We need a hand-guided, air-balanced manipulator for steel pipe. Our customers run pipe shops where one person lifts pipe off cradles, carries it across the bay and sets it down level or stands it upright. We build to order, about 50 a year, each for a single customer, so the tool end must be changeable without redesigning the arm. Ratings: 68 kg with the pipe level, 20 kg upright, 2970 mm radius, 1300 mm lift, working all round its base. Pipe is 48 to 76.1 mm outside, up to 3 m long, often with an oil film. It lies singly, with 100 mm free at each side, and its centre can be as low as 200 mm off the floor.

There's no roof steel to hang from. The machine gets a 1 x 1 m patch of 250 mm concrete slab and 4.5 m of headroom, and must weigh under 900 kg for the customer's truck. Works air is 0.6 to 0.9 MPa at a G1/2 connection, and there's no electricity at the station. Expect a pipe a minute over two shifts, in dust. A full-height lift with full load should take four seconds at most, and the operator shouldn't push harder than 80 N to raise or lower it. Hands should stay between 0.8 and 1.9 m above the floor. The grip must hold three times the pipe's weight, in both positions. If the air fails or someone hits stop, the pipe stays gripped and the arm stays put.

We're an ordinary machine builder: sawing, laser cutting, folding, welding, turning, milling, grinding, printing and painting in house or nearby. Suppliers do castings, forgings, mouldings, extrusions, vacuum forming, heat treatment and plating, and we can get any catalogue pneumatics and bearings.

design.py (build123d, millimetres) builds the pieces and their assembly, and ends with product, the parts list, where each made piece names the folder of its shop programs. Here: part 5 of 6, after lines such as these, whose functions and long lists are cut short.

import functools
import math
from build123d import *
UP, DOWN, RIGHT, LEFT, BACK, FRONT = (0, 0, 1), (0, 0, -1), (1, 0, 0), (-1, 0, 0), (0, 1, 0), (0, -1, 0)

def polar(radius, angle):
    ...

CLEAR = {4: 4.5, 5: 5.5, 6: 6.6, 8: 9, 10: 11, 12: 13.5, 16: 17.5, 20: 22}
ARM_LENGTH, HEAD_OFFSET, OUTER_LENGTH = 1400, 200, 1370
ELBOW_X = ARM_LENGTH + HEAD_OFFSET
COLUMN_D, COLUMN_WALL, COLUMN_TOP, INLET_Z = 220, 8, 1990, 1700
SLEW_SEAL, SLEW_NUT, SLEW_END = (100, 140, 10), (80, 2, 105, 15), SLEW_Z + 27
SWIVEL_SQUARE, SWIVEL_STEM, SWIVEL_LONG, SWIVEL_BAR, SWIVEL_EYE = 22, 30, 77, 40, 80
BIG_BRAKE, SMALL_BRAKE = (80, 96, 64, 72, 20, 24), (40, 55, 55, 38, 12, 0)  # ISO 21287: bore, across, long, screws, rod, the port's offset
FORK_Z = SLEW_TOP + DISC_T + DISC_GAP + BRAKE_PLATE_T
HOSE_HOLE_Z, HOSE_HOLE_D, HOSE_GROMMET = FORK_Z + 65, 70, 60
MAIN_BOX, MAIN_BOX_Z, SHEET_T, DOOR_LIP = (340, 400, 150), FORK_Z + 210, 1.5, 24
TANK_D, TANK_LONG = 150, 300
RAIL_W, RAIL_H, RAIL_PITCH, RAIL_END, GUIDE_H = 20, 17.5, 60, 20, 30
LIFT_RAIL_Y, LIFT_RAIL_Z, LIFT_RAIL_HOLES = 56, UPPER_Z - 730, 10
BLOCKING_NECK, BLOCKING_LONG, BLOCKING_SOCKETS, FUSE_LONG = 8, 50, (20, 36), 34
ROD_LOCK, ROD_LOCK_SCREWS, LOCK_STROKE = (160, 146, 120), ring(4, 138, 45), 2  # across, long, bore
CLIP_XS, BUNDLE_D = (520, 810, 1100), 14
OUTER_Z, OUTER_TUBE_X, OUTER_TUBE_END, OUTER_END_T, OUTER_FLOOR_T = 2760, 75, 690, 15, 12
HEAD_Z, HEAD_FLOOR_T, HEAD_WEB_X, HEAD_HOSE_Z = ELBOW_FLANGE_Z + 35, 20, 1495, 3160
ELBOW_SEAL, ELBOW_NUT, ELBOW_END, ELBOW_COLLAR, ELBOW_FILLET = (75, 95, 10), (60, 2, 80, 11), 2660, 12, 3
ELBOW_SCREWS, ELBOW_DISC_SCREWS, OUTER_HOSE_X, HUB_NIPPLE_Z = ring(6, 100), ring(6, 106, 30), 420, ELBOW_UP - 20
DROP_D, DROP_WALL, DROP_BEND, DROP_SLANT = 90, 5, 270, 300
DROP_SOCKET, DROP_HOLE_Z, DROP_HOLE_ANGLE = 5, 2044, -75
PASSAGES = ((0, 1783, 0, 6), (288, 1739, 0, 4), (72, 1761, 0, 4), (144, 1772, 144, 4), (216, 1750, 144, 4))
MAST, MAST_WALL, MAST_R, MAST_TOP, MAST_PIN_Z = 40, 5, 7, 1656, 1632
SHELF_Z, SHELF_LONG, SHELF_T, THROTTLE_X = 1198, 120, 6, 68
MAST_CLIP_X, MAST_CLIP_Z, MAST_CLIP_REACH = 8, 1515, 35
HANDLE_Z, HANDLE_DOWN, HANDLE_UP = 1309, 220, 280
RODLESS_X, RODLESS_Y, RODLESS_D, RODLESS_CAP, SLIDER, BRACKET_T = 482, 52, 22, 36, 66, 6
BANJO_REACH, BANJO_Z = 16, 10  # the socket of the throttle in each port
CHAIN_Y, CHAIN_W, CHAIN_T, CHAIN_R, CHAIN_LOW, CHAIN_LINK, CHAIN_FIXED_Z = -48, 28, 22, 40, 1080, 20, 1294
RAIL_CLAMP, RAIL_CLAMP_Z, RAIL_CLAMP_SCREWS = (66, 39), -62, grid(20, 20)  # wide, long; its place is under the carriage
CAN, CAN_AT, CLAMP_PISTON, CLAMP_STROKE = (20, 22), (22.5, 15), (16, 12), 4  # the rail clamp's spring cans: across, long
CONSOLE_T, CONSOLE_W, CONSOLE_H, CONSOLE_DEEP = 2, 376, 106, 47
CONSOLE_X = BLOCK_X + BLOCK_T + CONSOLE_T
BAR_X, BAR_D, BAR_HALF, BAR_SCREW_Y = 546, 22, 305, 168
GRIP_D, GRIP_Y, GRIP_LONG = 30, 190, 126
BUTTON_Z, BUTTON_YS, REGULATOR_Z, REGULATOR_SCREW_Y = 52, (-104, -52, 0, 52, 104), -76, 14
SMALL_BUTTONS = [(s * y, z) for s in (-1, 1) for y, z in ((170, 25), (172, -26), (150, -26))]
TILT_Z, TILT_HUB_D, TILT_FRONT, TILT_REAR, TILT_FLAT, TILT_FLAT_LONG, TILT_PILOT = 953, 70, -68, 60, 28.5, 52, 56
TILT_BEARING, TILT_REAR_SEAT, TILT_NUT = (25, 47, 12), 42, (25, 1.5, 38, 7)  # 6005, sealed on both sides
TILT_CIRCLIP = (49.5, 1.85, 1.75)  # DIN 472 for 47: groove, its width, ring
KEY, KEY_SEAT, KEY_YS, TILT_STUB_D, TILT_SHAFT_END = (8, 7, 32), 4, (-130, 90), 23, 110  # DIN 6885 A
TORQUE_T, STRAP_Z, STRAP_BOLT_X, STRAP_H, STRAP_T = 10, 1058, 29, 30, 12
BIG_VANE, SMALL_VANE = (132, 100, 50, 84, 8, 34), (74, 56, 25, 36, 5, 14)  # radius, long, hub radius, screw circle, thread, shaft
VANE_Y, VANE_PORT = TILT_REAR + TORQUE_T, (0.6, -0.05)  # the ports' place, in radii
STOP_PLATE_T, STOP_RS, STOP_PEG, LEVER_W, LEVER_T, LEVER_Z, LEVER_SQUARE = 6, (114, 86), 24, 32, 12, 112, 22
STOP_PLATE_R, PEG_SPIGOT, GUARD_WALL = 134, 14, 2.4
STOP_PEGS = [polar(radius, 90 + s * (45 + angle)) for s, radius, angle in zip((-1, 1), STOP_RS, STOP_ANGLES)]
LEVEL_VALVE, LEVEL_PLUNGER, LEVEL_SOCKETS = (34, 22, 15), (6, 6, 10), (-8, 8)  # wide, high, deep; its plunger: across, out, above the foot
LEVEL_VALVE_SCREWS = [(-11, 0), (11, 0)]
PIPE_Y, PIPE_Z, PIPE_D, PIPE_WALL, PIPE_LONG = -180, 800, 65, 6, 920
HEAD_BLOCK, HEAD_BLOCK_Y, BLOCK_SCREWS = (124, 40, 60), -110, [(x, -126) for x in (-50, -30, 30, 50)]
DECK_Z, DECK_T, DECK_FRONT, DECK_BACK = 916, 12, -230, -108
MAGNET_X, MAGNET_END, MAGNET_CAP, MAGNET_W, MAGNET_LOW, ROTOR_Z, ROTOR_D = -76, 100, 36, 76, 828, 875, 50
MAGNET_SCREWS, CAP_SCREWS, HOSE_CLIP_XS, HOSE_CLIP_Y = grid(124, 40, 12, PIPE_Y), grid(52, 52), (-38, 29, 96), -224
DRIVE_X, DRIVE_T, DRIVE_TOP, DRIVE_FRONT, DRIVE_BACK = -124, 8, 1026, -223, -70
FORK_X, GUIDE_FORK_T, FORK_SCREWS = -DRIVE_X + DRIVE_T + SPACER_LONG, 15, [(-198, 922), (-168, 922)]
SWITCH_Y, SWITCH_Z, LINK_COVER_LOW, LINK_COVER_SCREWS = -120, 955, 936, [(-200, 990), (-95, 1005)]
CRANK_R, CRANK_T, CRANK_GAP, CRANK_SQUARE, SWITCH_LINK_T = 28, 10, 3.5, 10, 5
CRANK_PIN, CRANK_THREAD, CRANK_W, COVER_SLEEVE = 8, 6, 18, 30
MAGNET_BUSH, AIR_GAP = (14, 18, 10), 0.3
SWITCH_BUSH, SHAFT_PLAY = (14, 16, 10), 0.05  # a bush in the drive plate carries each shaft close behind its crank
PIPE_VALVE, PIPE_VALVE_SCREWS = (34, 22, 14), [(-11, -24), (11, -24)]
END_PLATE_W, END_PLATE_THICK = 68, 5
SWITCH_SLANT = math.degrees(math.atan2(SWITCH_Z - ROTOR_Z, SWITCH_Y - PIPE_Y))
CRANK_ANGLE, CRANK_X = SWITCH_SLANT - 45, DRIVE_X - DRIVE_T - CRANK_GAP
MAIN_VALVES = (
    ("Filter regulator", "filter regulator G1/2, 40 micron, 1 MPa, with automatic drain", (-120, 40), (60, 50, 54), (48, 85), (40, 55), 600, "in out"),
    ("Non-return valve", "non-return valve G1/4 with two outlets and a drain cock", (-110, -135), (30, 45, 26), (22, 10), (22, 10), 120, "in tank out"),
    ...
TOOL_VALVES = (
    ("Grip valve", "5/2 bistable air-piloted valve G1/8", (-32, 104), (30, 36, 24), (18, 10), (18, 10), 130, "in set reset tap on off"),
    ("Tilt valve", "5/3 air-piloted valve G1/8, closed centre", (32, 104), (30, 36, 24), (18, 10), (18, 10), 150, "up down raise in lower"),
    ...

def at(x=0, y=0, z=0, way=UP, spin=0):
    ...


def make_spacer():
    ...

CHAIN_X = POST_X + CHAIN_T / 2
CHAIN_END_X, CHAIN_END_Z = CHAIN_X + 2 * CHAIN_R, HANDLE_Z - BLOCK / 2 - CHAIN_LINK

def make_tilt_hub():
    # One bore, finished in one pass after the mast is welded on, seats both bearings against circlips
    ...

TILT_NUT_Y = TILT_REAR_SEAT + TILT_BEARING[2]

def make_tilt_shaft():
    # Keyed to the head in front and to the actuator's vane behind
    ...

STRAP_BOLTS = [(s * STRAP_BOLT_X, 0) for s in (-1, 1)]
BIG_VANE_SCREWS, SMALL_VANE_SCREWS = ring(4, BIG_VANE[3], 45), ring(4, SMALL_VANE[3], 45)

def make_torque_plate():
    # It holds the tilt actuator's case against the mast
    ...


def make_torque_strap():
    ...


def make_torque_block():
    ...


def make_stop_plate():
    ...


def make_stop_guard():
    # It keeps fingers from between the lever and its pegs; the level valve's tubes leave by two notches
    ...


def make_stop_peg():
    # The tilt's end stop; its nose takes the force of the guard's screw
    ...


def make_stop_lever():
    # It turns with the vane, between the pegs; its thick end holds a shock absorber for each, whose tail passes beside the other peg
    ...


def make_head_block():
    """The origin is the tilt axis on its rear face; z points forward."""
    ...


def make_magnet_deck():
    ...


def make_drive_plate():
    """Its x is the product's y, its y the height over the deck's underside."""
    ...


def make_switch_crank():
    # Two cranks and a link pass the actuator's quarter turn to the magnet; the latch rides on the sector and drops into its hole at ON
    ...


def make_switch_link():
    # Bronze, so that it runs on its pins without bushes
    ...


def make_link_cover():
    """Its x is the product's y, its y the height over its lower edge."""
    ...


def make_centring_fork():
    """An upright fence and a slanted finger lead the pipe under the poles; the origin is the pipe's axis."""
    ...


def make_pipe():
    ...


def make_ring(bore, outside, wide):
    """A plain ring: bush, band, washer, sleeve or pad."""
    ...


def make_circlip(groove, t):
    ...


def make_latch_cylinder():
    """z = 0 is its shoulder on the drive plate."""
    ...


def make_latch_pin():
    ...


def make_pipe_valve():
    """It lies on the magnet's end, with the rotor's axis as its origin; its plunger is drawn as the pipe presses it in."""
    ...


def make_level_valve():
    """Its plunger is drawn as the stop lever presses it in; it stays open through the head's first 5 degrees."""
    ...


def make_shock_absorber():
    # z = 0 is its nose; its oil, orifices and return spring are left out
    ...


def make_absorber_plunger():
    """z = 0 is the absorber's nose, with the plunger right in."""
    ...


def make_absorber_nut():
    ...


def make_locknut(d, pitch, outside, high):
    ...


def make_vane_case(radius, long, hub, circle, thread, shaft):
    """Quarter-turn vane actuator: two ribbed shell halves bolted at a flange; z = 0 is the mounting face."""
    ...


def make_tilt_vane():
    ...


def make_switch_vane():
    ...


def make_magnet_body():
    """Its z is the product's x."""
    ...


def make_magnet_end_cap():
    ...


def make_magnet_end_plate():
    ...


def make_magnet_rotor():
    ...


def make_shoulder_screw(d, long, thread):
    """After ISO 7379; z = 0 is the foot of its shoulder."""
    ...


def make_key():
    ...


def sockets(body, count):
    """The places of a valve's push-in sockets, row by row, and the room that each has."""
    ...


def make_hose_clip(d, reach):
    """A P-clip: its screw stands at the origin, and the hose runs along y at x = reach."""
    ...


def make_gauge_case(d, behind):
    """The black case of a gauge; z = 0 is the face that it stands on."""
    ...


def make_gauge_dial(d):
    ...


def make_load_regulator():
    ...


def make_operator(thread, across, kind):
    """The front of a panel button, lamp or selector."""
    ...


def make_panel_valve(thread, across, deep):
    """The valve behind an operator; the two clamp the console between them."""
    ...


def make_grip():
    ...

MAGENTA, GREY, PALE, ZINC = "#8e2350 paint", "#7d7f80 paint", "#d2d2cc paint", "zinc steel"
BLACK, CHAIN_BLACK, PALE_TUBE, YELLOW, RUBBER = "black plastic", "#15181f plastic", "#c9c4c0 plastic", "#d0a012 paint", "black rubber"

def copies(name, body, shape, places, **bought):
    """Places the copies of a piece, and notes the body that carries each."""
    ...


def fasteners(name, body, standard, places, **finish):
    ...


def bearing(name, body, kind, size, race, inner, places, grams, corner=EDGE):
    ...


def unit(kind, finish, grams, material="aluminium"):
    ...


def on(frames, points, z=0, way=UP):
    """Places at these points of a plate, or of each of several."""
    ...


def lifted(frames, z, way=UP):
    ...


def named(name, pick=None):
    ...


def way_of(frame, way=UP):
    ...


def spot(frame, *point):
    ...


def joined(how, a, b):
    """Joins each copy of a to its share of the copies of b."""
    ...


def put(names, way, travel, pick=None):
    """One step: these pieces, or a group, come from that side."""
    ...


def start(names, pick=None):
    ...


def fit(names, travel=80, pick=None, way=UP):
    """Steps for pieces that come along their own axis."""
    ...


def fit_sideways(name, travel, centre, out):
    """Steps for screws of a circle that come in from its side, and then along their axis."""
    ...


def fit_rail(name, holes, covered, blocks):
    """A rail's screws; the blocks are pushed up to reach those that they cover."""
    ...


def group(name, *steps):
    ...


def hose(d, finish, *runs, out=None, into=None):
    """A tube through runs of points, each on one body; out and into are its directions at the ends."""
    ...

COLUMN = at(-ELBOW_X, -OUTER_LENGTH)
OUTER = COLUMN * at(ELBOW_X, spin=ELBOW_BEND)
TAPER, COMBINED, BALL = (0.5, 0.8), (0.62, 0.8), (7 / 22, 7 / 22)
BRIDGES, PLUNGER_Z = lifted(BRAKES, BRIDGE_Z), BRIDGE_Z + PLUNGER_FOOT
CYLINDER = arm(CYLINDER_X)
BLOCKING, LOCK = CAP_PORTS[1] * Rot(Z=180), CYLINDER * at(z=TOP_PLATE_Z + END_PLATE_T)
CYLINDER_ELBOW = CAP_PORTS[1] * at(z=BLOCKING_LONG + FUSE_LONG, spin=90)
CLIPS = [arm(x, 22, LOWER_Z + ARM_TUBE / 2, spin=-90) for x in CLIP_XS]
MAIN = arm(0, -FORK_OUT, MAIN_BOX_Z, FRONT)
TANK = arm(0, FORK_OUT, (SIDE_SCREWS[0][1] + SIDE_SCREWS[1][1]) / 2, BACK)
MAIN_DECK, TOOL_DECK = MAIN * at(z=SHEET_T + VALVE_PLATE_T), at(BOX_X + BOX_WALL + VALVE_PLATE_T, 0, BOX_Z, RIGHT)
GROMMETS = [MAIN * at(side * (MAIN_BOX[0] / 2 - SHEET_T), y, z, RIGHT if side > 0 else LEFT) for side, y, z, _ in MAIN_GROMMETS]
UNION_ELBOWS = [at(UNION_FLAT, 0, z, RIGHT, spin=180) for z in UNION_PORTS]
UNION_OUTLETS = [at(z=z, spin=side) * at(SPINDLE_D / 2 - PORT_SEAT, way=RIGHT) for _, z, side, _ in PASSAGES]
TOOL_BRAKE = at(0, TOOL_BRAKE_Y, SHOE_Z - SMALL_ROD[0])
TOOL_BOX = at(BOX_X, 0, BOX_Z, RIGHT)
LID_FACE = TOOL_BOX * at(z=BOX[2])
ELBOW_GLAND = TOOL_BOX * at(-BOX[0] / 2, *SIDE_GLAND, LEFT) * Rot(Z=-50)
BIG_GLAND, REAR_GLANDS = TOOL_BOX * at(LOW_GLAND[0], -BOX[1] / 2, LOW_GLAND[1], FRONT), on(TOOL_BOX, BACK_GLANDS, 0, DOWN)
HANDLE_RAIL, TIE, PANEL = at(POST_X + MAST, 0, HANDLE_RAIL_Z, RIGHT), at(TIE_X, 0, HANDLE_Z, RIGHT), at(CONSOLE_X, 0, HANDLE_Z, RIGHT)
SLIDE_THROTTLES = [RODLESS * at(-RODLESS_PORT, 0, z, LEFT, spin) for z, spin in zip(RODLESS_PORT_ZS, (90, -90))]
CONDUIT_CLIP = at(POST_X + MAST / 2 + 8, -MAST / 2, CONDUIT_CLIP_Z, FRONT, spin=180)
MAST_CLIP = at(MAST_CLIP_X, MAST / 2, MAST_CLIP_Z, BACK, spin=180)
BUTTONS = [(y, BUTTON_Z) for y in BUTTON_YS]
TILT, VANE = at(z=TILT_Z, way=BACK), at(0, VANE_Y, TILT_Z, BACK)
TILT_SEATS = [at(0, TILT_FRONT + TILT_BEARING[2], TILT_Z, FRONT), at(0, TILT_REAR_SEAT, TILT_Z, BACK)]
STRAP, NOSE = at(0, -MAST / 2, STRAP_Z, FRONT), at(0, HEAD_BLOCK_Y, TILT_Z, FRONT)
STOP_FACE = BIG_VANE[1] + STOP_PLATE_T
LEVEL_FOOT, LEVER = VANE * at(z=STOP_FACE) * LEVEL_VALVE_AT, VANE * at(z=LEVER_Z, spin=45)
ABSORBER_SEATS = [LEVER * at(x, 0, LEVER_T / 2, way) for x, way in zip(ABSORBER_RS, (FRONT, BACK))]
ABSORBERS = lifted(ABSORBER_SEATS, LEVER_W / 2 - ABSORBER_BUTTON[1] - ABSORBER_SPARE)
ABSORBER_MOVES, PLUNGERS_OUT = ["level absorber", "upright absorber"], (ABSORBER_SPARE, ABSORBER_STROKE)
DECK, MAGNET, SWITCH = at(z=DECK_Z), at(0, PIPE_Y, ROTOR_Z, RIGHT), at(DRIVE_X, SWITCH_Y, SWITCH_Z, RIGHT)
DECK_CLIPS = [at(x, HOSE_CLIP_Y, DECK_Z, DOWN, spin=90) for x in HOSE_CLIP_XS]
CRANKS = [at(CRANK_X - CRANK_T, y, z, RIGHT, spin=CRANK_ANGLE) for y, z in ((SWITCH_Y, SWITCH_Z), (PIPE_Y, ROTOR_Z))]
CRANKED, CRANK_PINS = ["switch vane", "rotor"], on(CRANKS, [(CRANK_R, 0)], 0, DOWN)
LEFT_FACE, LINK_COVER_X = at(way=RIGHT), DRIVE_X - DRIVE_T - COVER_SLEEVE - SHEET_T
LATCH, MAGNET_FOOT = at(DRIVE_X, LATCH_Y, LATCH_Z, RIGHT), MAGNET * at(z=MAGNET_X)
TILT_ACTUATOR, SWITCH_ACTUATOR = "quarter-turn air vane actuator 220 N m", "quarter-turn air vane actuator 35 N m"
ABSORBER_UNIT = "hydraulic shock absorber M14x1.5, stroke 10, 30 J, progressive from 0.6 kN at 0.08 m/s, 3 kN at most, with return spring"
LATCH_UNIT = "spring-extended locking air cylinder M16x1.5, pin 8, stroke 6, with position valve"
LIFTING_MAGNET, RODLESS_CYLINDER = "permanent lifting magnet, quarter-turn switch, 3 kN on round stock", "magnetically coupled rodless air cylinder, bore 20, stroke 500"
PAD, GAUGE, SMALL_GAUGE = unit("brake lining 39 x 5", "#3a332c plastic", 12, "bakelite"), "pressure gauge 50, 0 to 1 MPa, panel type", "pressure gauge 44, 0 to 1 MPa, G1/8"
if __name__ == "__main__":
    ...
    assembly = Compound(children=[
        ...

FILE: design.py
        *copies("Handlebar spacer", "console", make_ring(CLEAR[5], 10, CONSOLE_X - CONSOLE_T - BAR_X - BAR_D / 2), on(PANEL, [(s * BAR_SCREW_Y, 0) for s in (-1, 1)], -CONSOLE_T, DOWN), **unit("spacer sleeve M5 x 12", ZINC, 5, "steel")),  # Handlebar spacer
        *fasteners("Handlebar screw", "console", "ISO7380 M5x25", on(PANEL, [(s * BAR_SCREW_Y, 0) for s in (-1, 1)])),  # Handlebar screw
        *copies("Grip", "console", make_grip(), [at(BAR_X, -GRIP_Y, HANDLE_Z, FRONT), at(BAR_X, GRIP_Y, HANDLE_Z, BACK)], **unit("handlebar grip 22", RUBBER, 50, "rubber")),  # Grip
        *copies("Grip indicator", "console", make_operator(22, 29, "button"), on(PANEL, BUTTONS[:1]), **unit("pneumatic indicator 22, green", "#1f6a35 plastic", 20, "PA6")),  # Grip indicator
        *copies("Selector", "console", make_operator(22, 29, "selector"), on(PANEL, BUTTONS[1:4]), **unit("selector 22 for brakes, load balance and handle height", BLACK, 25, "PA6")),  # Selector
        *copies("Stop button", "console", make_operator(22, 29, "mushroom"), on(PANEL, BUTTONS[4:]), **unit("latching mushroom stop button 22, head 30, red", "#c8343c plastic", 35, "PA6")),  # Stop button
        *copies("Stop valve", "console", make_panel_valve(22, 30, 36), on(PANEL, BUTTONS[4:], -CONSOLE_T, DOWN), **unit("3/2 panel valve block 22, normally open, 4 mm tubes", BLACK, 45, "PA6")),  # Stop valve
        *copies("Panel valve", "console", make_panel_valve(22, 30, 36), on(PANEL, BUTTONS[:4], -CONSOLE_T, DOWN), **unit("panel valve block 22, 4 mm tubes", BLACK, 45, "PA6")),  # Panel valve
        *copies("Thumb button", "console", make_operator(8, 14, "button"), on(PANEL, SMALL_BUTTONS), **unit("push button 8, black", BLACK, 3, "PA6")),  # Thumb button
        *copies("Thumb valve", "console", make_panel_valve(8, 16, 22), on(PANEL, SMALL_BUTTONS, -CONSOLE_T, DOWN), **unit("3/2 miniature valve, 4 mm", "aluminium", 15)),  # Thumb valve
        *copies("Load balance regulator", "console", make_load_regulator(), PANEL * at(0, REGULATOR_Z), **unit("miniature precision regulator G1/8, knob stopped at 0.62 MPa", "#8d857c paint", 140)),  # Load balance regulator
        *copies("Load gauge", "console", make_gauge_case(44, 0), PANEL * at(0, REGULATOR_Z, 28), **unit(SMALL_GAUGE, BLACK, 30, "ABS")),  # Load gauge
        *copies("Load gauge dial", "console", make_gauge_dial(44), PANEL * at(0, REGULATOR_Z, 28), **unit(SMALL_GAUGE, "white plastic", 8)),  # Load gauge dial
        *fasteners("Regulator screw", "console", "ISO7380 M4x10", on(PANEL, [(s * REGULATOR_SCREW_Y, REGULATOR_Z) for s in (-1, 1)], -CONSOLE_T, DOWN)),  # Regulator screw
        *copies("Tilt hub", "tool", make_tilt_hub(), TILT),  # Tilt hub
        *copies("Tilt circlip", "tool", make_circlip(*TILT_CIRCLIP[::2]), lifted(TILT_SEATS, -TILT_CIRCLIP[2]), **unit("circlip DIN 472 47 x 1.75", "blackened steel", 7, "spring steel"), flexible=True),  # Tilt circlip
        *bearing("Tilt bearing outer ring", "tool", "BEARING 6005", TILT_BEARING, BALL, False, TILT_SEATS, 55),  # Tilt bearing outer ring
        *bearing("Tilt bearing inner ring", "magnet head", "BEARING 6005", TILT_BEARING, BALL, True, TILT_SEATS, 25),  # Tilt bearing inner ring
        *copies("Tilt shaft", "magnet head", make_tilt_shaft(), TILT),  # Tilt shaft
        *copies("Tilt locknut", "magnet head", make_locknut(*TILT_NUT), TILT * at(z=TILT_NUT_Y + TILT_NUT[3], way=DOWN), **unit("self-locking bearing nut M25x1.5", ZINC, 28, "steel")),  # Tilt locknut
        *copies("Tilt key", "magnet head", make_key(), [at(0, y, TILT_Z + d / 2 - KEY_SEAT) for y, d in zip(KEY_YS, (TILT_BEARING[0], TILT_STUB_D))], **unit("parallel key DIN 6885 A 8 x 7 x 32", "steel", 13, "steel")),  # Tilt key
        *copies("Torque plate", "tool", make_torque_plate(), TILT * at(z=TILT_REAR)),  # Torque plate
        *copies("Torque block", "tool", make_torque_block(), at(0, MAST / 2, STRAP_Z, BACK)),  # Torque block
        *copies("Torque strap", "tool", make_torque_strap(), STRAP),  # Torque strap
        *fasteners("Strap bolt", "tool", "ISO4017 M8x100", on(STRAP, STRAP_BOLTS, STRAP_T)),  # Strap bolt
        *copies("Tilt actuator", "tool", make_vane_case(*BIG_VANE), VANE, **unit(TILT_ACTUATOR, YELLOW, 3600)),  # Tilt actuator
        *copies("Tilt vane", "magnet head", make_tilt_vane(), VANE, **unit(TILT_ACTUATOR, "steel", 1100, "steel")),  # Tilt vane
        *fasteners("Tilt actuator screw", "tool", "ISO4762 M8x20", on(VANE, BIG_VANE_SCREWS, -TORQUE_T, DOWN)),  # Tilt actuator screw
        *copies("Stop plate", "tool", make_stop_plate(), VANE * at(z=BIG_VANE[1])),  # Stop plate
        *fasteners("Stop plate screw", "tool", "ISO7380 M8x16", on(VANE, BIG_VANE_SCREWS, STOP_FACE)),  # Stop plate screw
        *copies("Stop peg", "tool", make_stop_peg(), on(VANE, STOP_PEGS, STOP_FACE)),  # Stop peg
        *copies("Level valve", "tool", make_level_valve(), LEVEL_FOOT, **unit("3/2 plunger valve, 4 mm, normally shut, 5 mm of overtravel", BLACK, 30)),  # Level valve
        *fasteners("Level valve screw", "tool", "ISO4762 M4x20", on(LEVEL_FOOT, LEVEL_VALVE_SCREWS, LEVEL_VALVE[2])),  # Level valve screw
        *copies("Stop guard", "tool", make_stop_guard(), VANE * at(z=STOP_FACE)),  # Stop guard
        *copies("Guard washer", "tool", make_ring(CLEAR[6], 25, 1.5), on(VANE, STOP_PEGS, STOP_FACE + STOP_PEG + GUARD_WALL), **unit("wide washer 6.6 x 25", ZINC, 5, "steel")),  # Guard washer
        *fasteners("Guard screw", "tool", "ISO7380 M6x12", on(VANE, STOP_PEGS, STOP_FACE + STOP_PEG + GUARD_WALL + 1.5)),  # Guard screw
        *copies("Stop lever", "magnet head", make_stop_lever(), LEVER),  # Stop lever
        *copies("Shock absorber", "magnet head", make_shock_absorber(), ABSORBERS, **unit(ABSORBER_UNIT, "blackened steel", 55, "steel")),  # Shock absorber
        *copies("Absorber plunger", ABSORBER_MOVES, make_absorber_plunger(), [frame * at(z=out) for frame, out in zip(ABSORBERS, PLUNGERS_OUT)], **unit(ABSORBER_UNIT, "steel", 8, "steel")),  # Absorber plunger
        *copies("Absorber nut", "magnet head", make_absorber_nut(), lifted(ABSORBER_SEATS, -LEVER_W / 2, DOWN), **unit("lock nut M14x1.5", ZINC, 4, "steel")),  # Absorber nut
        *copies("Lever washer", "magnet head", make_ring(CLEAR[6], 30, 1.5), VANE * at(z=LEVER_Z + LEVER_T), **unit("wide washer 6.6 x 30", ZINC, 8, "steel")),  # Lever washer
        *fasteners("Lever screw, thread lock", "magnet head", "ISO7380 M6x12", VANE * at(z=LEVER_Z + LEVER_T + 1.5)),  # Lever screw, thread lock
        *copies("Head block", "magnet head", make_head_block(), NOSE),  # Head block
        *copies("Magnet deck", "magnet head", make_magnet_deck(), DECK),  # Magnet deck
        *fasteners("Head block screw", "magnet head", "ISO4762 M8x25", on(DECK, BLOCK_SCREWS, 0, DOWN)),  # Head block screw
        *copies("Drive plate", "magnet head", make_drive_plate(), at(DRIVE_X - DRIVE_T, 0, DECK_Z, RIGHT)),  # Drive plate
        *copies("Switch bush", "magnet head", make_ring(*SWITCH_BUSH), on(LEFT_FACE, [(SWITCH_Y, SWITCH_Z), (PIPE_Y, ROTOR_Z)], DRIVE_X, DOWN), **unit("PTFE-lined wrapped bush ISO 3547 14 x 16 x 10", "steel", 4, "steel")),  # Switch bush
        *copies("Magnet body", "magnet head", make_magnet_body(), MAGNET, **unit(LIFTING_MAGNET, "#2e2d2a paint", 5400, "steel")),  # Magnet body
        *copies("Magnet end cap", "magnet head", make_magnet_end_cap(), MAGNET * at(z=MAGNET_END), **unit(LIFTING_MAGNET, YELLOW, 350)),  # Magnet end cap

        *copies("Rotor bush", "magnet head", make_ring(*MAGNET_BUSH), lifted(MAGNET, MAGNET_X) + lifted(MAGNET, MAGNET_END), **unit("sintered bronze bush 14 x 18 x 10", "bronze", 7, "sintered bronze")),  # Rotor bush
        *copies("Magnet end plate", "magnet head", make_magnet_end_plate(), MAGNET * at(z=MAGNET_END + MAGNET_CAP), **unit(LIFTING_MAGNET, GREY, 180, "steel")),  # Magnet end plate
        *fasteners("End cap screw", "magnet head", "ISO4762 M6x50", on(MAGNET, CAP_SCREWS, MAGNET_END + MAGNET_CAP + END_PLATE_THICK), finish=ZINC),  # End cap screw
        *copies("Pipe valve", "magnet head", make_pipe_valve(), MAGNET_FOOT, **unit("3/2 plunger valve, 4 mm, normally shut", BLACK, 30)),  # Pipe valve
        *fasteners("Pipe valve screw", "magnet head", "ISO4762 M4x20", on(MAGNET_FOOT, PIPE_VALVE_SCREWS, -PIPE_VALVE[2], DOWN)),  # Pipe valve screw
        *copies("Latch cylinder", "magnet head", make_latch_cylinder(), LATCH, **unit(LATCH_UNIT, "nickel", 75, "steel")),  # Latch cylinder
        *copies("Latch pin", "latch", make_latch_pin(), LATCH, **unit(LATCH_UNIT, "steel", 20, "steel")),  # Latch pin
        *copies("Magnet rotor", "rotor", make_magnet_rotor(), MAGNET, **unit(LIFTING_MAGNET, "steel", 2500, "steel")),  # Magnet rotor
        *fasteners("Magnet screw", "magnet head", "ISO4762 M8x25", on(DECK, MAGNET_SCREWS, DECK_T), finish=ZINC),  # Magnet screw
        *copies("Switch actuator", "magnet head", make_vane_case(*SMALL_VANE), SWITCH, **unit(SWITCH_ACTUATOR, YELLOW, 650)),  # Switch actuator
        *copies("Switch vane", "switch vane", make_switch_vane(), SWITCH, **unit(SWITCH_ACTUATOR, "steel", 160, "steel")),  # Switch vane
        *fasteners("Switch actuator screw", "magnet head", "ISO7380 M5x14", on(SWITCH, SMALL_VANE_SCREWS, -DRIVE_T, DOWN)),  # Switch actuator screw
        *copies("Switch crank", CRANKED, make_switch_crank(), CRANKS),  # Switch crank
        *copies("Crank washer", CRANKED, make_ring(CLEAR[4], 14, 1), lifted(CRANKS, 0, DOWN), **unit("wide washer 4.5 x 14", ZINC, 1, "steel")),  # Crank washer
        *fasteners("Crank screw, thread lock", CRANKED, "ISO7380 M4x10", lifted(CRANKS, -1, DOWN)),  # Crank screw, thread lock
        *copies("Switch link", "switch link", make_switch_link(), CRANKS[1] * at(CRANK_R, 0, -SWITCH_LINK_T - 0.5, spin=SWITCH_SLANT - CRANK_ANGLE)),  # Switch link
        *copies("Crank pin, thread lock", CRANKED, make_shoulder_screw(CRANK_PIN, SWITCH_LINK_T + 1, CRANK_THREAD), CRANK_PINS, **unit("shoulder screw ISO 7379 8 x 6, 12.9", "blackened steel", 9, "steel")),  # Crank pin, thread lock
        *copies("Spacer", "magnet head", make_spacer(), on(LEFT_FACE, FORK_SCREWS, DRIVE_X - DRIVE_T, DOWN)),  # Spacer
        *copies("Cover sleeve", "magnet head", make_ring(CLEAR[6], 12, COVER_SLEEVE), on(LEFT_FACE, LINK_COVER_SCREWS, DRIVE_X - DRIVE_T, DOWN), **unit("spacer sleeve M6 x 30", ZINC, 18, "steel")),  # Cover sleeve
        *copies("Link cover", "magnet head", make_link_cover(), at(LINK_COVER_X, 0, LINK_COVER_LOW, RIGHT)),  # Link cover
        *fasteners("Link cover screw", "magnet head", "ISO7380 M6x40", on(LEFT_FACE, LINK_COVER_SCREWS, LINK_COVER_X, DOWN)),  # Link cover screw
        *copies("Centring fork", "magnet head", make_centring_fork(), [at(x, PIPE_Y, PIPE_Z, RIGHT) for x in (-FORK_X - GUIDE_FORK_T, FORK_X)]),  # Centring fork
        *fasteners("Long fork screw", "magnet head", "ISO4762 M6x45", on(LEFT_FACE, FORK_SCREWS, -FORK_X - GUIDE_FORK_T, DOWN)),  # Long fork screw
        *fasteners("Short fork screw", "magnet head", "ISO4762 M6x25", on(LEFT_FACE, FORK_SCREWS, FORK_X + GUIDE_FORK_T)),  # Short fork screw
        *copies("Deck clip", "magnet head", make_hose_clip(16, 17), DECK_CLIPS, **unit("P-clip 17", BLACK, 5, "PA6")),  # Deck clip
        *fasteners("Deck clip screw", "magnet head", "ISO4762 M5x20", lifted(DECK_CLIPS, 2)),  # Deck clip screw
        *fasteners("Deck clip nut", "magnet head", "ISO4032 M5", lifted(DECK_CLIPS, -DECK_T, DOWN)),  # Deck clip nut
        *copies("Pipe", "magnet head", make_pipe(), at(-PIPE_LONG / 2, PIPE_Y, PIPE_Z, RIGHT), **unit("steel pipe 65 x 6 x 920", "#6e706d steel", 8030, "steel"), prop=True),  # Pipe
    ])

    def hinge(name, on_body, moves, frame, way=UP, **more):
        return {"name": name, "type": "hinge", "on": on_body, "moves": moves, "at": spot(frame, 0, 0, 0), "axis": way_of(frame, way), **more}

    def slide(name, on_body, moves, frame, low, high, way=UP):
        return {"name": name, "type": "slide", "on": on_body, "moves": moves, "at": spot(frame, 0, 0, 0), "axis": way_of(frame, way), "range": [low, high]}

    def pinned(a, b, frame, **more):
        return {"between": [a, b], "at": spot(frame, 0, 0, 0), "axis": way_of(frame), **more}

    def welds(*pairs):
        return [join for a, b in pairs for join in joined("weld", a, b)]

    def presses(*pairs):
        return [join for a, b in pairs for join in joined("press", a, b)]

    def parallel_arm(name, k):
        three, six = [3 * k - 2, 3 * k - 1, 3 * k], range(6 * k - 5, 6 * k + 1)
        tail = put("Tail plate", FRONT, 40, [1]) + put("Tail plate", BACK, 40, [2]) if k == 1 else []
        return group(name, start("Arm tube", [k]), fit("Pivot boss", 160, three), tail, fit("Pivot circlip", 40, six), fit("Pivot sleeve", 140, three),
                     fit("Pivot bearing outer ring + Pivot bearing inner ring", 40, six), fit("Pivot seal", 20, six), fit("Pivot collar", 20, six), fit("Tube plug", 40, [2 * k - 1, 2 * k]))

    def caliper(k, back, out):
        """The cylinder on its bridge comes from the carrier's back, and the anvil from outside the disc."""
        two, four = [2 * k - 1, 2 * k], range(4 * k - 3, 4 * k + 1)
        return [*group(f"brake {k}", start("Brake cylinder + Brake piston", [k]), fit("Brake plunger", 20, [k]), fit("Plunger screw", 70, [k]), fit("Plunger lining", 10, [k]),
                       fit("Brake bridge", 80, [k]), fit("Brake cylinder screw", 90, four), fit("Adjuster nut", 20, [k]), fit("Caliper adjuster", 50, [k])),
                *group(f"anvil {k}", start("Brake anvil", [k]), fit("Anvil lining", 50, [k])),
                *put(f"@brake {k}", back, 80), *fit("Guide sleeve", 60, two), *fit("Caliper spring", 40, two), *put(f"@anvil {k}", out, 80), *fit("Anvil screw", 110, two)]

    def buffer(k):
        return group(f"buffer {k}", start("Buffer plate", [k]), fit("Lift buffer", 20, [k], DOWN))

    def capped(*numbers):
        return fit("End washer", 20, numbers) + fit("End bolt, thread lock", 30, numbers)

    def port(name):
        """A socket, named by its valve and its port."""
        owner, _, which = name.rpartition(" ")
        deck, (_, _, (x, y), body, *_, ports) = next((deck, v) for deck, valves in ((MAIN_DECK, MAIN_VALVES), (TOOL_DECK, TOOL_VALVES)) for v in valves if v[0] == owner)
        u, v = sockets(body, len(ports.split()))[0][ports.split().index(which)]
        return (deck * Pos(x + u, y + v, body[2] + 8)).position

    def arch(deck, a, b, high):
        """The points between a and b of a tube that runs at this height over a valve plate."""
        a, b = (Plane(deck).to_local_coords(Vector(p)) for p in (a, b))
        span = math.hypot(b.X - a.X, b.Y - a.Y)
        rises = [run / span for run in (35, 65) if span > 2 * run + 30]
        shares = rises + [1 - share for share in rises[::-1]] or [0.5]
        return [spot(deck, *tuple(a + (b - a) * share)[:2], high) for share in shares]

    def tubes(body, deck, high, *runs):
        """Tubes (d, from, to) in a valve box; an end is a port's name, or a gland's mouth and the way that it faces."""
        laid = []
        for k, (d, *both) in enumerate(runs):
            (a, out), (b, back) = ((port(end), way_of(deck)) if isinstance(end, str) else end for end in both)
            laid.append(hose(d, "blue plastic", (body, a, *arch(deck, a, b, high[0] + k * 5 % (high[1] - high[0])), b), out=out, into=[-v for v in back]))
        return laid

    def mouth(frame, depth):
        return spot(frame, 0, 0, -depth), way_of(frame, DOWN)

    def along(frame, *points):
        return [spot(frame, *point) for point in points]

    def brake_port(frame, size):
        return spot(frame, size[1] / 2 + 10, size[5], 18 - size[2])

    def vane_port(frame, size, side):
        return spot(frame, side * VANE_PORT[0] * size[0], VANE_PORT[1] * size[0], size[1] / 2)

    def to_cylinder(d, name, k, end, *points):
        """From a socket in the main box, through the upper grommet, to the valve or the lock on the cylinder."""
        across = polar(3.8, 120 * k)
        inside, outside = along(GROMMETS[2], (*across, -12), (*across, 15))
        return hose(d, "blue plastic", ("fork", port(name), *arch(MAIN_DECK, port(name), inside, 96 + 7 * k), inside, outside, *along(COLUMN, *points), end[0]), out=way_of(MAIN), into=[-v for v in end[1]])

    def chain_mouth(k):
        """A tube's way down into the moving end of the chain."""
        x, y = CHAIN_END_X - 6.3 + 4.2 * (k // 5), CHAIN_Y - 8.6 + 4.3 * (k % 5)
        return (x - 1, y, CHAIN_END_Z + CHAIN_LINK + 6), (x, y, CHAIN_END_Z + CHAIN_LINK - 8)

    def console_tube(y, z, deep, k):
        """From a panel valve's back, over the console's block and down behind the handlebar."""
        lane, high = chain_mouth(k)[0][1], HANDLE_Z + 46 + 4 * (k % 5)
        run = [(518, y + math.copysign(16, lane - y), high)] * (abs(y - lane) > 40) + [(519, lane + math.copysign(20, y - lane), high)] * (abs(y - lane) > 80)
        return hose(4, PALE_TUBE, ("console", spot(PANEL, y, z, -deep), *run, (521 + 4 * (k // 5), lane, HANDLE_Z + 14), *chain_mouth(k)), out=LEFT, into=DOWN)

    INTO_MAIN, INTO_TOOL, HOLE_Y = way_of(MAIN, DOWN), way_of(TOOL_BOX, DOWN), HOSE_HOLE_Z - MAIN_BOX_Z
    BUNDLE, FROM_UNION, FROM_CONSOLE = mouth(GROMMETS[1], 12), mouth(ELBOW_GLAND, 8), mouth(BIG_GLAND, 8)
    TO_MAGNET_ON, TO_TILT, TO_MAGNET_OFF = (mouth(gland, 8) for gland in REAR_GLANDS)
    BUNDLE_END, CONDUIT_END = (54, -52, 1903), (-58, 25, 1672)

    # The machine has no electrical supply. One rail: dry air at 0.6 to 0.9 MPa, about 100 Nl a cycle, from the lockable shut-off and dump valve
    # through the slew spindle to the filter regulator and the supply manifold. Behind the non-return valve the reservoir feeds only the brakes.
    # The bundle takes supply (6 mm), brake air and the set-down signal out through the union, and the run and load signals back (4 mm).
    # Run: the supply monitor passes the tool's supply above 0.53 MPa, and dumps it below. On the console that air passes the stop valve before
    # every other control, then the brake selector (PARK, RUN, and START against a spring), and in the tool box the lost-load valve and the run latch.
    # Only START sets the latch. Run opens the blocking valve on the cylinder and starts the lock timer. After 2 s, and once the balance check valve
    # finds the cylinder within 0.007 MPa (37 N at the tool) of the relay's pilot, the lock valve frees the rod lock, vents the three air brakes and
    # holds itself. The stop button, PARK, a lost pipe, a low supply or a broken signal tube drops latch and lock valve: the cylinder is shut,
    # the rod lock closes by its springs, the reservoir puts the brakes on, and nothing moves again before the next START.
    # Balance: the empty regulator (0.37 MPa), or the console's load regulator (to 0.5 MPa) through the load valve and the throttle (1.5 s),
    # pilots the relay by the shuttle valve. The flow fuse lets the tool move at 0.6 m/s, and past that, as with a burst hose, only creep at 0.1 m/s.
    # With no air the arm is let down by the lock's hand release and the blocking valve's bleed screw.
    # Upright limit: the level selector passes the full load pressure only while the stop lever presses the level valve. At any other angle,
    # or with a broken tube, the pressure comes through the upright limiter, whose 0.408 MPa, 0.038 over the empty pressure, lift 200 N, 20 kg at most; the poles hold
    # 640 N along a dry pipe and 320 N along an oiled one.
    # Grip: the two-hand block sets the grip valve, and the latch drops in at ON. The pipe valve and the latch's position valve, in series,
    # light the indicator and feed the load selector, which pilots the load valve: load pressure needs a pipe on a latched magnet.
    # Grip air with no pipe on the poles passes the threshold sensor, and shuts the lost-load valve.
    # Release: a thumb button at each grip draws the latch and, through the timer, resets the grip valve, but only with no pipe, or with
    # the set-down signal, which is there while the rod lock is free and the cylinder is back at the empty pressure.
    # Tilt: two thumb buttons pilot the tilt valve, and the throttles set its speed. They are fed by run, through the tilt enable valve, which
    # brake air shuts, and the tilt interlock, which a load pressure over 0.408 MPa shuts: the head tilts, either way, only while the arm floats
    # with 20 kg or less, and never while it is parked on the rod lock. The actuator regulator gives both vane actuators 0.7 MPa at most.
    # A shock absorber slows the head before each peg, so that a long pipe is not levered off the poles.
    # Handle height: the slide regulator feeds its selector, which springs back to its middle. Held up or down, it frees the rail clamp and fills
    # one end of the rodless cylinder; let go, it shuts both ends and vents the clamp, whose springs lock the console on its rail.
    # A throttle in each port of the cylinder sets 250 mm/s; it also meters the air going in, which softens the first move after both ends have emptied.
    cables = [
        hose(12, "blue plastic", ("ground", *along(COLUMN, (10 - COLUMN_D / 2, 0, INLET_Z), (-52, -22, INLET_Z - 55), (-55, -20, INLET_Z - 190), (0, 0, INLET_Z - 250), (55, 20, INLET_Z - 190), (30, 10, INLET_Z + 30), (0, 0, SLEW_END - SWIVEL_LONG))), out=RIGHT, into=UP),
        hose(10, "blue plastic", ("fork", *along(COLUMN, (0, 0, FORK_Z + 12)), *along(MAIN, (0, HOLE_Y - 12, -45), (0, HOLE_Y - 12, 30), (-70, -90, 112), (-130, -10, 118)), port("Filter regulator in")), out=UP, into=INTO_MAIN),
        hose(8, "blue plastic", ("fork", port("Non-return valve tank"), *along(MAIN, (-88, -136, 76), (-42, -140, 68), (-17, HOLE_Y + 4, 15), (-17, HOLE_Y + 4, -20), (-18, HOLE_Y + 6, -150), (-8, HOLE_Y - 4, -225)), spot(TANK, 0, -13 - TANK_LONG / 2, TANK_D / 2 + 8)), out=way_of(MAIN), into=UP),
        hose(14, RUBBER, ("fork", port("Relay out"), *along(MAIN, (112, -12, 116), (40, -50, 118), (-90, -62, 106)), *along(GROMMETS[0], (0, 0, -15), (0, 0, 25)), *along(CYLINDER, (20, -196, FORK_Z + 205), (0, -193, FORK_Z + 340)), spot(CYLINDER_ELBOW, 26, 0, 15)), out=way_of(MAIN), into=UP),
        to_cylinder(4, "Lock timer block", 0, (spot(BLOCKING, 0, -28, BLOCKING_SOCKETS[0]), DOWN), (-222, -180, FORK_Z + 340), (-275, -127, FORK_Z + 425)),
        to_cylinder(4, "Set-down valve cylinder", 1, (spot(BLOCKING, 0, -28, BLOCKING_SOCKETS[1]), DOWN), (-228, -188, FORK_Z + 335), (-278, -143, FORK_Z + 420)),
        to_cylinder(6, "Lock valve out", 2, (spot(LOCK, 0, -ROD_LOCK[0] / 2 - 12, 22), FRONT), (-215, -190, FORK_Z + 355), (-232, -160, FORK_Z + 500), (-268, -128, FORK_Z + 560)),
        hose(6, RUBBER, ("fork", port("Brake valve slew"), *along(MAIN, (10, -108, 68), (18, HOLE_Y + 10, 20), (18, HOLE_Y + 10, -30), (35, -50, -70), (75, 20, -93), (170, -10, -93), (250, -100, -93)), brake_port(BRIDGES[0], BIG_BRAKE)), out=way_of(MAIN), into=LEFT),
        *tubes("fork", MAIN_DECK, (92, 124),
               (10, "Filter regulator out", "Supply manifold in"), (10, "Supply manifold relay", "Relay in"), (6, "Supply manifold brakes", "Non-return valve in"), (6, "Non-return valve out", "Brake valve in"),
               (4, "Supply manifold empty", "Empty balance regulator in"), (4, "Empty balance regulator out", "Shuttle valve empty"), (4, "Empty balance regulator tap", "Set-down valve empty"),
               (4, "Load throttle out", "Shuttle valve load"), (4, "Shuttle valve out", "Relay pilot"),
               (4, "Supply manifold monitor", "Supply monitor sense"), (6, "Supply manifold tool", "Supply monitor in"),
               (6, "Supply manifold lock", "Lock timer in"), (6, "Lock timer out", "Lock valve in"), (4, "Lock timer tap", "Balance check valve in"), (4, "Balance check valve out", "Lock valve pilot"),
               (4, "Set-down valve tap", "Balance check valve cylinder"), (4, "Shuttle valve tap", "Balance check valve pilot"),
               (4, "Lock valve brake", "Brake valve pilot"), (4, "Lock valve down", "Set-down valve in"),
               (6, "Supply monitor out", BUNDLE), (4, "Brake valve bundle", BUNDLE), (4, "Lock timer pilot", BUNDLE), (4, "Load throttle in", BUNDLE), (4, "Set-down valve out", BUNDLE)),
        # The bundle hangs in a loop before the first clip and bows out after the last, with slack for the whole lift
        hose(BUNDLE_D, RUBBER, ("fork", BUNDLE[0], spot(GROMMETS[1], 0, 0, 30), *along(COLUMN, (330, -205, FORK_Z + 245), (480, -205, FORK_Z + 340), (460, -185, 2880))),
             ("lower arm", *along(COLUMN, (405, -135, 3060), (435, -25, 3100)), *along(CLIPS[0], (16, 0, 9.5)), *along(CLIPS[1], (16, 0, 9.5)), *along(CLIPS[2], (16, 0, 9.5)), *along(COLUMN, (1140, 4, 3090), (1180, -40, 3100), (1222, -140, 3120))),
             ("head", *along(COLUMN, (1305, -60, 3150), (HEAD_WEB_X - 90, 0, HEAD_HOSE_Z), (HEAD_WEB_X + 20, 0, HEAD_HOSE_Z), (ELBOW_X, 0, 3060), (ELBOW_X, 0, HEAD_Z), (ELBOW_X, 0, ELBOW_END + 60))),
             ("outer arm", *along(OUTER, (0, 0, ELBOW_END - 15), (90, 0, 2558), (300, 0, 2575), (OUTER_HOSE_X - 28, 0, 2650), (OUTER_HOSE_X, 0, 2702), (OUTER_HOSE_X + 45, 0, 2750), (580, 0, OUTER_Z), (860, 0, OUTER_Z), (1085, 0, 2675), (1290, 0, 2470), (OUTER_LENGTH, 0, 2270)),
              (-5, 18, 2110), (*polar(-6, DROP_HOLE_ANGLE), DROP_HOLE_Z + 18), *[(*polar(DROP_D / 2 + out, DROP_HOLE_ANGLE), DROP_HOLE_Z) for out in (-15, -4, 7)], (22, -80, 2020), (26, -83, 1975), (38, -72, 1935), BUNDLE_END), out=way_of(GROMMETS[1])),
        hose(4, RUBBER, ("outer arm", *along(OUTER, (30, 0, 2586), (-130, 0, 2610), (-250, 0, 2700)), brake_port(BRIDGES[1], BIG_BRAKE)), into=way_of(OUTER, RIGHT)),  # from a tee in the brake tube, which is not drawn
        *[hose(d, colour, ("outer arm", BUNDLE_END, spot(elbow, d + 12, 0, 8 + d / 2)), into=BACK) for elbow, (*_, d), colour in zip(UNION_ELBOWS, PASSAGES, (RUBBER, RUBBER, "blue plastic", RUBBER, "red plastic"))],
        hose(6, RUBBER, ("tool", spot(UNION_OUTLETS[0], 0, 0, 12), (56, 34, 1770), (6, 74, 1738), (-48, 56, 1712), CONDUIT_END), out=RIGHT, into=DOWN),
        hose(4, RUBBER, ("tool", spot(UNION_OUTLETS[1], 0, 0, 12), (62, -35, 1737), brake_port(TOOL_BRAKE, SMALL_BRAKE)), out=RIGHT, into=LEFT),
        hose(4, RUBBER, ("tool", (54, -6, 1738), (48, 38, 1734), (-6, 64, 1716), (-47, 44, 1700), CONDUIT_END), into=DOWN),  # brake air for the tilt enable valve, from a tee that is not drawn
        hose(4, RUBBER, ("tool", spot(UNION_OUTLETS[2], 0, 0, 12), (50, 40, 1746), (-6, 70, 1722), (-50, 48, 1704), CONDUIT_END), out=RIGHT, into=DOWN),
        *[hose(4, RUBBER, ("tool", spot(outlet, 0, 0, 12), (-58, 38, outlet.position.Z - 22), CONDUIT_END), out=way_of(outlet), into=DOWN) for outlet in UNION_OUTLETS[3:]],
        hose(18, RUBBER, ("tool", spot(ELBOW_GLAND, 60, 0, 18), (125, -112, 1660), (72, -82, 1612), (22, -64, 1586), (-24, -52, 1600), (-52, -14, 1628), CONDUIT_END), out=way_of(ELBOW_GLAND, RIGHT)),
        hose(24, RUBBER, ("tool", spot(BIG_GLAND, 0, 0, 30), (240, -52, 1572), (290, -40, 1563), (345, -32, 1582), (398, -30, 1594), (440, -33, 1565), spot(CONDUIT_CLIP, 22, 0, 14.5), (CHAIN_X + 3, -42, 1410), (CHAIN_X + 8, CHAIN_Y, CHAIN_FIXED_Z + CHAIN_LINK + 2)), out=DOWN, into=DOWN),
        hose(CHAIN_T, CHAIN_BLACK, ("tool", (CHAIN_X, CHAIN_Y, CHAIN_FIXED_Z), (CHAIN_X, CHAIN_Y, CHAIN_FIXED_Z - 50)), ("console", *[(CHAIN_X + CHAIN_R + x, CHAIN_Y, CHAIN_LOW + z) for x, z in ((-CHAIN_R, 50), (-CHAIN_R, 20), (1 - CHAIN_R, -4), (-26, -31), (4, -42), (36, -24), (54, 40), (50, 120))],
             (CHAIN_END_X, CHAIN_Y, CHAIN_END_Z)), out=DOWN, into=UP),  # the cable chain with its tubes, drawn without its links
        hose(16, RUBBER, ("tool", spot(REAR_GLANDS[0], 0, 0, 16), (112, 35, 1655), (54, 44, 1585), spot(MAST_CLIP, MAST_CLIP_REACH, 0, 10.5), (44, 24, 1455), (72, 32, 1395), (108, 32, 1330), (112, 8, 1262), (88, -32, 1228), (78, -54, 1190), (105, -52, 1130), (92, -50, 1080), (100, -52, 1025), (150, -52, 972)),
             ("magnet head", (208, -75, 925), (196, -135, 945), (194, -205, 942), (172, -252, 915), *[spot(clip, 17, 0, 10.5) for clip in DECK_CLIPS[::-1]], (-72, -243, 901), (-105, -246, 902), (-108, -240, 935), (-96, -205, 951), vane_port(SWITCH, SMALL_VANE, -1)), out=LEFT, into=BACK),
        # The head's conduit also carries the tubes of the latch and the pipe valve
        *[hose(4, RUBBER, ("magnet head", (DRIVE_X + z + 14, -238, 898), spot(LATCH, -16, 0, z)), into=BACK) for z in (12, 21, 30)],
        *[hose(4, RUBBER, ("magnet head", (-72, -241, 890), (-80, -230 - 3 * k, 868 - 8 * k), spot(MAGNET_FOOT, -PIPE_VALVE[0] / 2 - 6, -18 - 12 * k, -PIPE_VALVE[2] / 2)), into=BACK) for k in (0, 1)],
        hose(16, RUBBER, ("tool", spot(REAR_GLANDS[1], 0, 0, 16), (100, 62, 1655), (42, 60, 1585), (18, 42, 1490), (18, 42, 1420), (52, 36, 1380), (82, 26, 1325), (84, -4, 1274), (62, -40, 1248), (58, -60, 1195), (76, -56, 1130), (74, -46, 1055), (98, -20, 990), (116, 55, 944), (104, 108, 942), vane_port(VANE, BIG_VANE, -1)), out=LEFT, into=LEFT),
        hose(12, RUBBER, ("tool", spot(REAR_GLANDS[2], 0, 0, 16), (105, 48, 1636), (50, 76, 1570), (4, 56, 1490), (8, 56, 1410), (42, 52, 1352), (56, 24, 1312), (56, -12, 1292), (42, -46, 1272), (40, -60, 1215), (54, -58, 1140), (60, -54, 1070), (72, -52, 1025), (52, -50, 1000)),
             ("magnet head", (18, -56, 999), (-14, -66, 994), (-52, -50, 971), (-86, -44, 953), vane_port(SWITCH, SMALL_VANE, 1)), out=LEFT, into=FRONT),
        hose(8, RUBBER, ("tool", (THROTTLE_X, 12, SHELF_Z - 34), (40, 52, 1135), (-24, 48, 1122), (-60, 34, 1078), (-68, 38, 1012), (-110, 90, 960), vane_port(VANE, BIG_VANE, 1)), out=BACK, into=RIGHT),
        *[hose(4, RUBBER, ("tool", spot(LEVEL_FOOT, x, -LEVEL_VALVE[1] / 2 - 6, LEVEL_VALVE[2] / 2), spot(LEVEL_FOOT, x, -34, LEVEL_VALVE[2] / 2), (-108 - x, 156, 942 + x), (-118, 118, 952 + v), (-117, 88, 964 + v), (-76, 38 + v, 1012), (-67, 33 + v, 1078),
                           (-26, 54, 1126 + v), (38, 58, 1130 + v), (66, 26, 1130 + v), (75, -52, 1130 + v)), out=way_of(LEVEL_FOOT, FRONT)) for x, v in zip(LEVEL_SOCKETS, (-2.2, 2.2))],  # from the tilt's conduit to the level valve and back
        *[hose(4, RUBBER, ("tool", (59 + k, -60, z + 10), (THROTTLE_X + x, -34, z + 2), (THROTTLE_X + x, -12, z)), into=BACK) for k, x, z in ((0, -5, SHELF_Z - 26), (2, 5, SHELF_Z - 26), (6, 0, SHELF_Z - 42))],
        hose(4, RUBBER, ("tool", (CHAIN_X + 2, -36, 1345), (434, -32, 1346), (424, -12, 1322), (424, 18, 1290), (436, 45, 1200), (449, RODLESS_Y, 1105), spot(SLIDE_THROTTLES[0], BANJO_REACH, 0, BANJO_Z)), into=DOWN),
        hose(4, RUBBER, ("tool", (CHAIN_X + 2, -36, 1365), (438, -26, 1388), (436, 12, 1420), (439, 46, 1500), (449, RODLESS_Y, 1575), spot(SLIDE_THROTTLES[1], BANJO_REACH, 0, BANJO_Z)), into=UP),
        *[hose(4, RUBBER, ("console", spot(PANEL, -40, REGULATOR_Z + v, 11), (577, -72 + v, 1240 + v), (558, -76 + v, 1268), (546, -68 + v, 1290), *chain_mouth(k)), out=FRONT, into=DOWN) for k, v in ((15, -2.2), (16, 2.2))],
        *[hose(4, PALE_TUBE, ("console", spot(PANEL, y, z, -30), (512, y, HANDLE_Z + 1.3 * z + 6), (498, -150, HANDLE_Z + 2.3 * z + 16), (506, -112, HANDLE_Z + 2.3 * z + 16), (522, -74, HANDLE_Z + z / 2 + 4), *chain_mouth(5 * k)), out=LEFT, into=DOWN) for k, (y, z) in enumerate(SMALL_BUTTONS[:2])],
        hose(4, PALE_TUBE, ("console", spot(PANEL, *SMALL_BUTTONS[2], -30), (524, -120, HANDLE_Z - 26), (532, -74, HANDLE_Z - 16), *chain_mouth(10)), out=LEFT, into=DOWN),
        *[console_tube(y, z, 30, k) for k, (y, z) in zip((4, 8, 9), SMALL_BUTTONS[3:])],
        *[console_tube(y, z, 44, k) for k, (y, z) in zip((1, 2, 3, 6, 7), BUTTONS)],
        hose(4, PALE_TUBE, ("console", *along(TIE, (-RAIL_CLAMP[0] / 2 - 8, RAIL_CLAMP_Z, CAN_AT[1] - GUIDE_H), (-56, -44, -14), (-50, 10, -10), (-32, 48, -6), (0, 56, -5), (38, 54, -4)), spot(PANEL, *BUTTONS[3], -44)), out=FRONT, into=RIGHT),  # from the height selector to the rail clamp

        *tubes("tool", TOOL_DECK, (54, 70),
               (6, FROM_UNION, "Logic block in"), (4, "Logic block console", FROM_CONSOLE), (4, "Logic block head", TO_MAGNET_ON), (4, "Logic block actuators", "Actuator regulator in"),
               (4, "Actuator regulator grip", "Grip valve in"), (4, "Actuator regulator tilt", "Tilt valve in"), (4, FROM_CONSOLE, "Slide regulator in"), (4, "Slide regulator out", FROM_CONSOLE),
               (4, FROM_CONSOLE, "Two-hand block left"), (4, FROM_CONSOLE, "Two-hand block right"), (4, "Two-hand block out", "Grip valve set"),
               (4, "Grip valve on", TO_MAGNET_ON), (4, "Grip valve off", TO_MAGNET_OFF), (4, "Grip valve tap", "Threshold sensor in"),
               (4, TO_MAGNET_ON, "Threshold sensor sense"), (4, "Threshold sensor pipe", "Logic block pipe"), (4, "Threshold sensor out", "Lost-load valve pilot"),
               (4, FROM_CONSOLE, "Lost-load valve in"), (4, "Lost-load valve out", "Run latch in"), (4, FROM_CONSOLE, "Run latch start"), (4, "Run latch out", FROM_UNION),
               (4, TO_MAGNET_ON, FROM_CONSOLE), (4, FROM_CONSOLE, "Load valve pilot"), (4, FROM_CONSOLE, "Load valve in"), (4, "Load valve out", "Upright limiter in"),
               (4, "Upright limiter tap", "Level selector full"), (4, "Upright limiter out", "Level selector limited"), (4, "Level selector out", FROM_UNION),
               (4, "Logic block level", TO_TILT), (4, TO_TILT, "Level selector pilot"),
               (4, FROM_CONSOLE, "Logic block left"), (4, FROM_CONSOLE, "Logic block right"), (4, FROM_UNION, "Logic block down"),
               (4, "Logic block unlatch", TO_MAGNET_ON), (4, "Logic block out", "Release timer in"), (4, "Release timer out", "Grip valve reset"),
               (4, "Run latch tap", "Tilt enable valve in"), (4, FROM_UNION, "Tilt enable valve pilot"), (4, "Tilt enable valve out", "Tilt interlock in"),
               (4, "Load valve tap", "Tilt interlock sense"), (4, "Tilt interlock out", FROM_CONSOLE),
               (4, FROM_CONSOLE, "Tilt valve up"), (4, FROM_CONSOLE, "Tilt valve down"), (4, "Tilt valve raise", TO_TILT), (4, "Tilt valve lower", TO_TILT)),
        hose(4, "blue plastic", ("tool", spot(LID_FACE, 0, 0, -34), spot(TOOL_BOX, 4, 6, 66), port("Threshold sensor gauge")), out=LEFT, into=INTO_TOOL),
    ]

    order = [
        *start("Base plate"), *put("Column", UP, 30), *fit("Gusset", 30, way=(0.7071, 0.7071, 0)), *put("Column flange", UP, 30),
        *fit("Anchor stud"), *fit("Anchor washer"), *fit("Anchor nut"), *fit("Shut-off valve"), *fit("Supply gauge + Supply gauge dial", 20), *fit("Air inlet"),
        *group("slew unit", start("Slew housing"), fit("Slew bearing cup + Slew bearing cone", 100), fit("Slew seal"), fit("Grease nipple", 20, [1]), put("Slew disc", UP, 30), fit("Slew disc screw"),
               put("Slew spindle", UP, 240), fit("Slew locknut"), put("Air swivel stem + Air swivel body", DOWN, 60), put("Mounting flange", DOWN, 80), fit("Housing screw")),
        *put("@slew unit", UP, 80), *fit_sideways("Flange bolt", 70, COLUMN, 100), *fit_sideways("Flange nut", 30, COLUMN, 100),
        *group("fork", start("Fork plate"), put("Rear web", UP, 30), put("Front web", UP, 30), put("Fork upright", FRONT, 40, [1]), put("Fork upright", BACK, 40, [2]), put("Cylinder rib", UP, 30), fit("Guide bush", 40, [1, 2]),
               put("Lift rail + Lift carriage", LEFT, 60), fit_rail("Lift rail screw", LIFT_RAIL_HOLES, (4, 7), "Lift carriage"),
               put("Limit rod", UP, 60), put("Limit rod nut", UP, 630, [1]), put("Limit rod nut", DOWN, 30, [2])),
        *put("@fork", UP, 60), *fit("Slew spindle screw"), *fit("Power fitting", 30),
        *caliper(1, UP, RIGHT),
        *group("slide", start("Carriage plate"), put("Slide plate", LEFT, 30), put("Limit lug", LEFT, 30), fit("Wear bar", 30), fit("Wear bar bolt", 40)),
        *put("Limit nut", UP, 450, [1]), *buffer(1), *put("@buffer 1", UP, 450),
        *put("@slide", UP, 730), *fit("Carriage screw", 30), *buffer(2), *put("@buffer 2", UP, 80), *put("Limit nut", UP, 40, [2]),
        *group("piston", start("Piston"), fit("Piston seal", 30), [{"put": named("Guide band"), "in_place": "wound"}], fit("Stud O-ring", 20), fit("Piston rod"), fit("Piston nut, thread lock", 40)),
        *group("cylinder head", start("Cylinder head"), fit("Cap O-ring", 20, [2]), fit("Rod bush", 40), fit("Rod seal", 20)),
        *group("cylinder bottom", start("Cylinder bottom"), fit("Cap O-ring", 20, [1])),
        *group("cylinder", start("Cylinder foot plate"), put("Cylinder eye", DOWN, 20, [1]), fit("Eye screw, thread lock"), put("@cylinder bottom", UP, 40), put("Cylinder barrel", UP, 40), put("@piston", UP, 260),
               put("@cylinder head", UP, 420), put("Cylinder top plate", UP, 380), fit("Tie rod", 510), fit("Tie rod nut", 30), put("Rod lock + Rod lock piston", UP, 360), fit("Rod lock screw", 170),
               put("Cylinder eye", UP, 40, [2]), fit("Silencer", 30), fit("Blocking valve", 30), fit("Flow fuse", 30), fit("Cylinder fitting", 30)),
        *put("@cylinder", LEFT, 200), *fit("Eye pin", 90), *capped(13, 14, 15, 16),
        *parallel_arm("lower arm", 2), *put("@lower arm", RIGHT, 200), *fit("Pivot pin", 200, [4]), *capped(7, 8),
        *fit("Inner roller sleeve", 100), *fit("Track roller", 40), *fit("Outer roller sleeve", 20),  # on a short dummy pin, which the roller pin pushes out
        *parallel_arm("upper arm", 1), *put("@upper arm", UP, 200), *fit("Pivot pin", 200, [1]), *fit("Roller pin", 160), *capped(1, 2, 17, 18),
        *fit("Pivot pin", 200, [2, 5]), *put("Intermediate link", FRONT, 30, [1]), *put("Intermediate link", BACK, 30, [2]), *capped(3, 4, 9, 10),
        *group("head", start("Head floor"), put("Head web", UP, 30), put("Head cheek", FRONT, 40, [1]), put("Head cheek", BACK, 40, [2]), put("Stop lug", DOWN, 30), put("Elbow spindle", DOWN, 30), fit("Elbow spindle screw"),
               put("Elbow disc", DOWN, 220), fit("Elbow disc screw")),
        *put("@head", RIGHT, 160), *fit("Pivot pin", 200, [3, 6]), *capped(5, 6, 11, 12),
        *group("elbow hub", start("Elbow hub"), fit("Elbow bearing cup + Elbow bearing cone", 60), fit("Elbow seal"), fit("Elbow collar", 30)),
        *group("outer arm", start("Outer arm tube"), put("Outer arm top", UP, 30), put("Outer arm floor", DOWN, 30), put("Outer arm end", BACK, 30), put("Drop tube", BACK, 50), put("Tool flange", DOWN, 30),
               put("Stop finger", UP, 30), fit("Elbow buffer", 20), fit("Guide bush", 40, [3, 4]), put("@elbow hub", DOWN, 190), fit("Elbow hub screw"), fit("Grease nipple", 20, [2])),
        *put("@outer arm", DOWN, 240), *fit("Elbow locknut", 40),
        *caliper(2, DOWN, FRONT),
        *fit("Spacer", 30, [1, 2, 3, 4]), *fit("Fork cover", 40), *fit("Cover washer", 20), *fit("Fork cover screw", 40), *fit("Reservoir", 30), *fit("Reservoir screw, thread lock", 30),
        *fit("Main box", 30), *fit("Main valve plate", 170), *fit("Main box screw, thread lock", 170), *fit(" + ".join(v[0] for v in MAIN_VALVES), 170), *fit("Main valve screw", 170),
        *fit("Grommet", 20, way=DOWN), *fit("Hose grommet", 170, way=DOWN), *fit("Main box door", 40, way=DOWN), *fit("Door screw", 20), *fit("Bundle clip", 30), *fit("Bundle clip screw", 20),
        *fit("Web grommet + Arm grommet + Drop grommet", 20, way=DOWN),
        *group("union spindle", start("Union spindle"), put("Core dowel", DOWN, 20), put("Union core", DOWN, 240), fit("Union O-ring", 130)),
        *group("union", start("Union housing"), fit("Lower union bearing cup + Lower union bearing cone", 30), fit("Upper union bearing cup + Upper union bearing cone", 30), put("Tool disc", DOWN, 20), fit("Tool disc screw", 20),
               put("@union spindle", DOWN, 170), fit("Union locknut", 30), fit("Supply elbow + Union elbow", 20), fit("Supply fitting + Union fitting", 20)),
        *put("@union", DOWN, 40), *fit_sideways("Tool flange screw", 40, at(), 60),
        *group("hanger", start("Hanger plate"), put("Levelling plate", DOWN, 20), fit("Hanger cheek", 20)),
        *put("@hanger", DOWN, 20), *fit("Hanger screw", 100),
        *group("tool brake", start("Brake foot"), put("Tool brake cylinder + Tool brake piston", UP, 20), fit("Brake vent", 10), fit("Brake foot screw", 40), fit("Brake shoe", 20), fit("Shoe screw", 60), fit("Tool brake lining", 10, [1]),
               fit("Brake spine", 20), put("Brake jaw", BACK, 20), fit("Spine screw", 40), put("Tool brake lining", BACK, 30, [2])),
        *put("@tool brake", FRONT, 60), *fit("Brake mount screw", 50),
        *group("mast", start("Tilt hub"), put("Mast", UP, 30), put("Mast cap", UP, 30), fit("Tilt circlip", 40), fit("Tilt bearing outer ring + Tilt bearing inner ring", 40), put("Tilt shaft", FRONT, 200), put("Tilt locknut", BACK, 70), fit("Tilt key", 20)),
        *put("@mast", DOWN, 100), *fit("Mast bolt", 90), *fit("Mast nut, thread lock", 30), *fit("Levelling nut", 20), *fit("Levelling screw", 50), *fit("Cheek screw", 30), *fit("Mast clip", 30), *fit("Mast clip screw", 20),
        *group("tilt drive", start("Tilt actuator + Tilt vane"), put("Torque plate", FRONT, 20), fit("Tilt actuator screw", 30)),
        *group("stop plate", start("Stop plate"), fit("Stop peg", 20), fit("Level valve", 20), fit("Level valve screw", 30)),
        *put("@tilt drive", BACK, 80), *put("Torque block", RIGHT, 100), *fit("Torque strap", 20), *fit("Strap bolt", 110),
        *group("stop lever", start("Stop lever"), fit("Shock absorber + Absorber plunger", 60, way=DOWN), fit("Absorber nut", 40)),
        *put("@stop plate", BACK, 50), *fit("Stop plate screw", 30), *put("@stop lever", BACK, 40), *fit("Lever washer", 20), *fit("Lever screw, thread lock", 30), *fit("Stop guard", 40), *fit("Guard washer", 20), *fit("Guard screw", 20),
        *group("shelf", start("Clamp plate", [3]), put("Valve shelf", RIGHT, 20), put("Tilt throttles", DOWN, 20), fit("Throttle screw", 20)),
        *group("handle frame", start("Post"), put("Offset arm", LEFT, 30), put("Clamp plate", LEFT, 30, [1, 2]), put("Box stay", UP, 30), put("Box plate", RIGHT, 20), put("Cylinder bracket", BACK, 20), fit("Post plug", 20)),
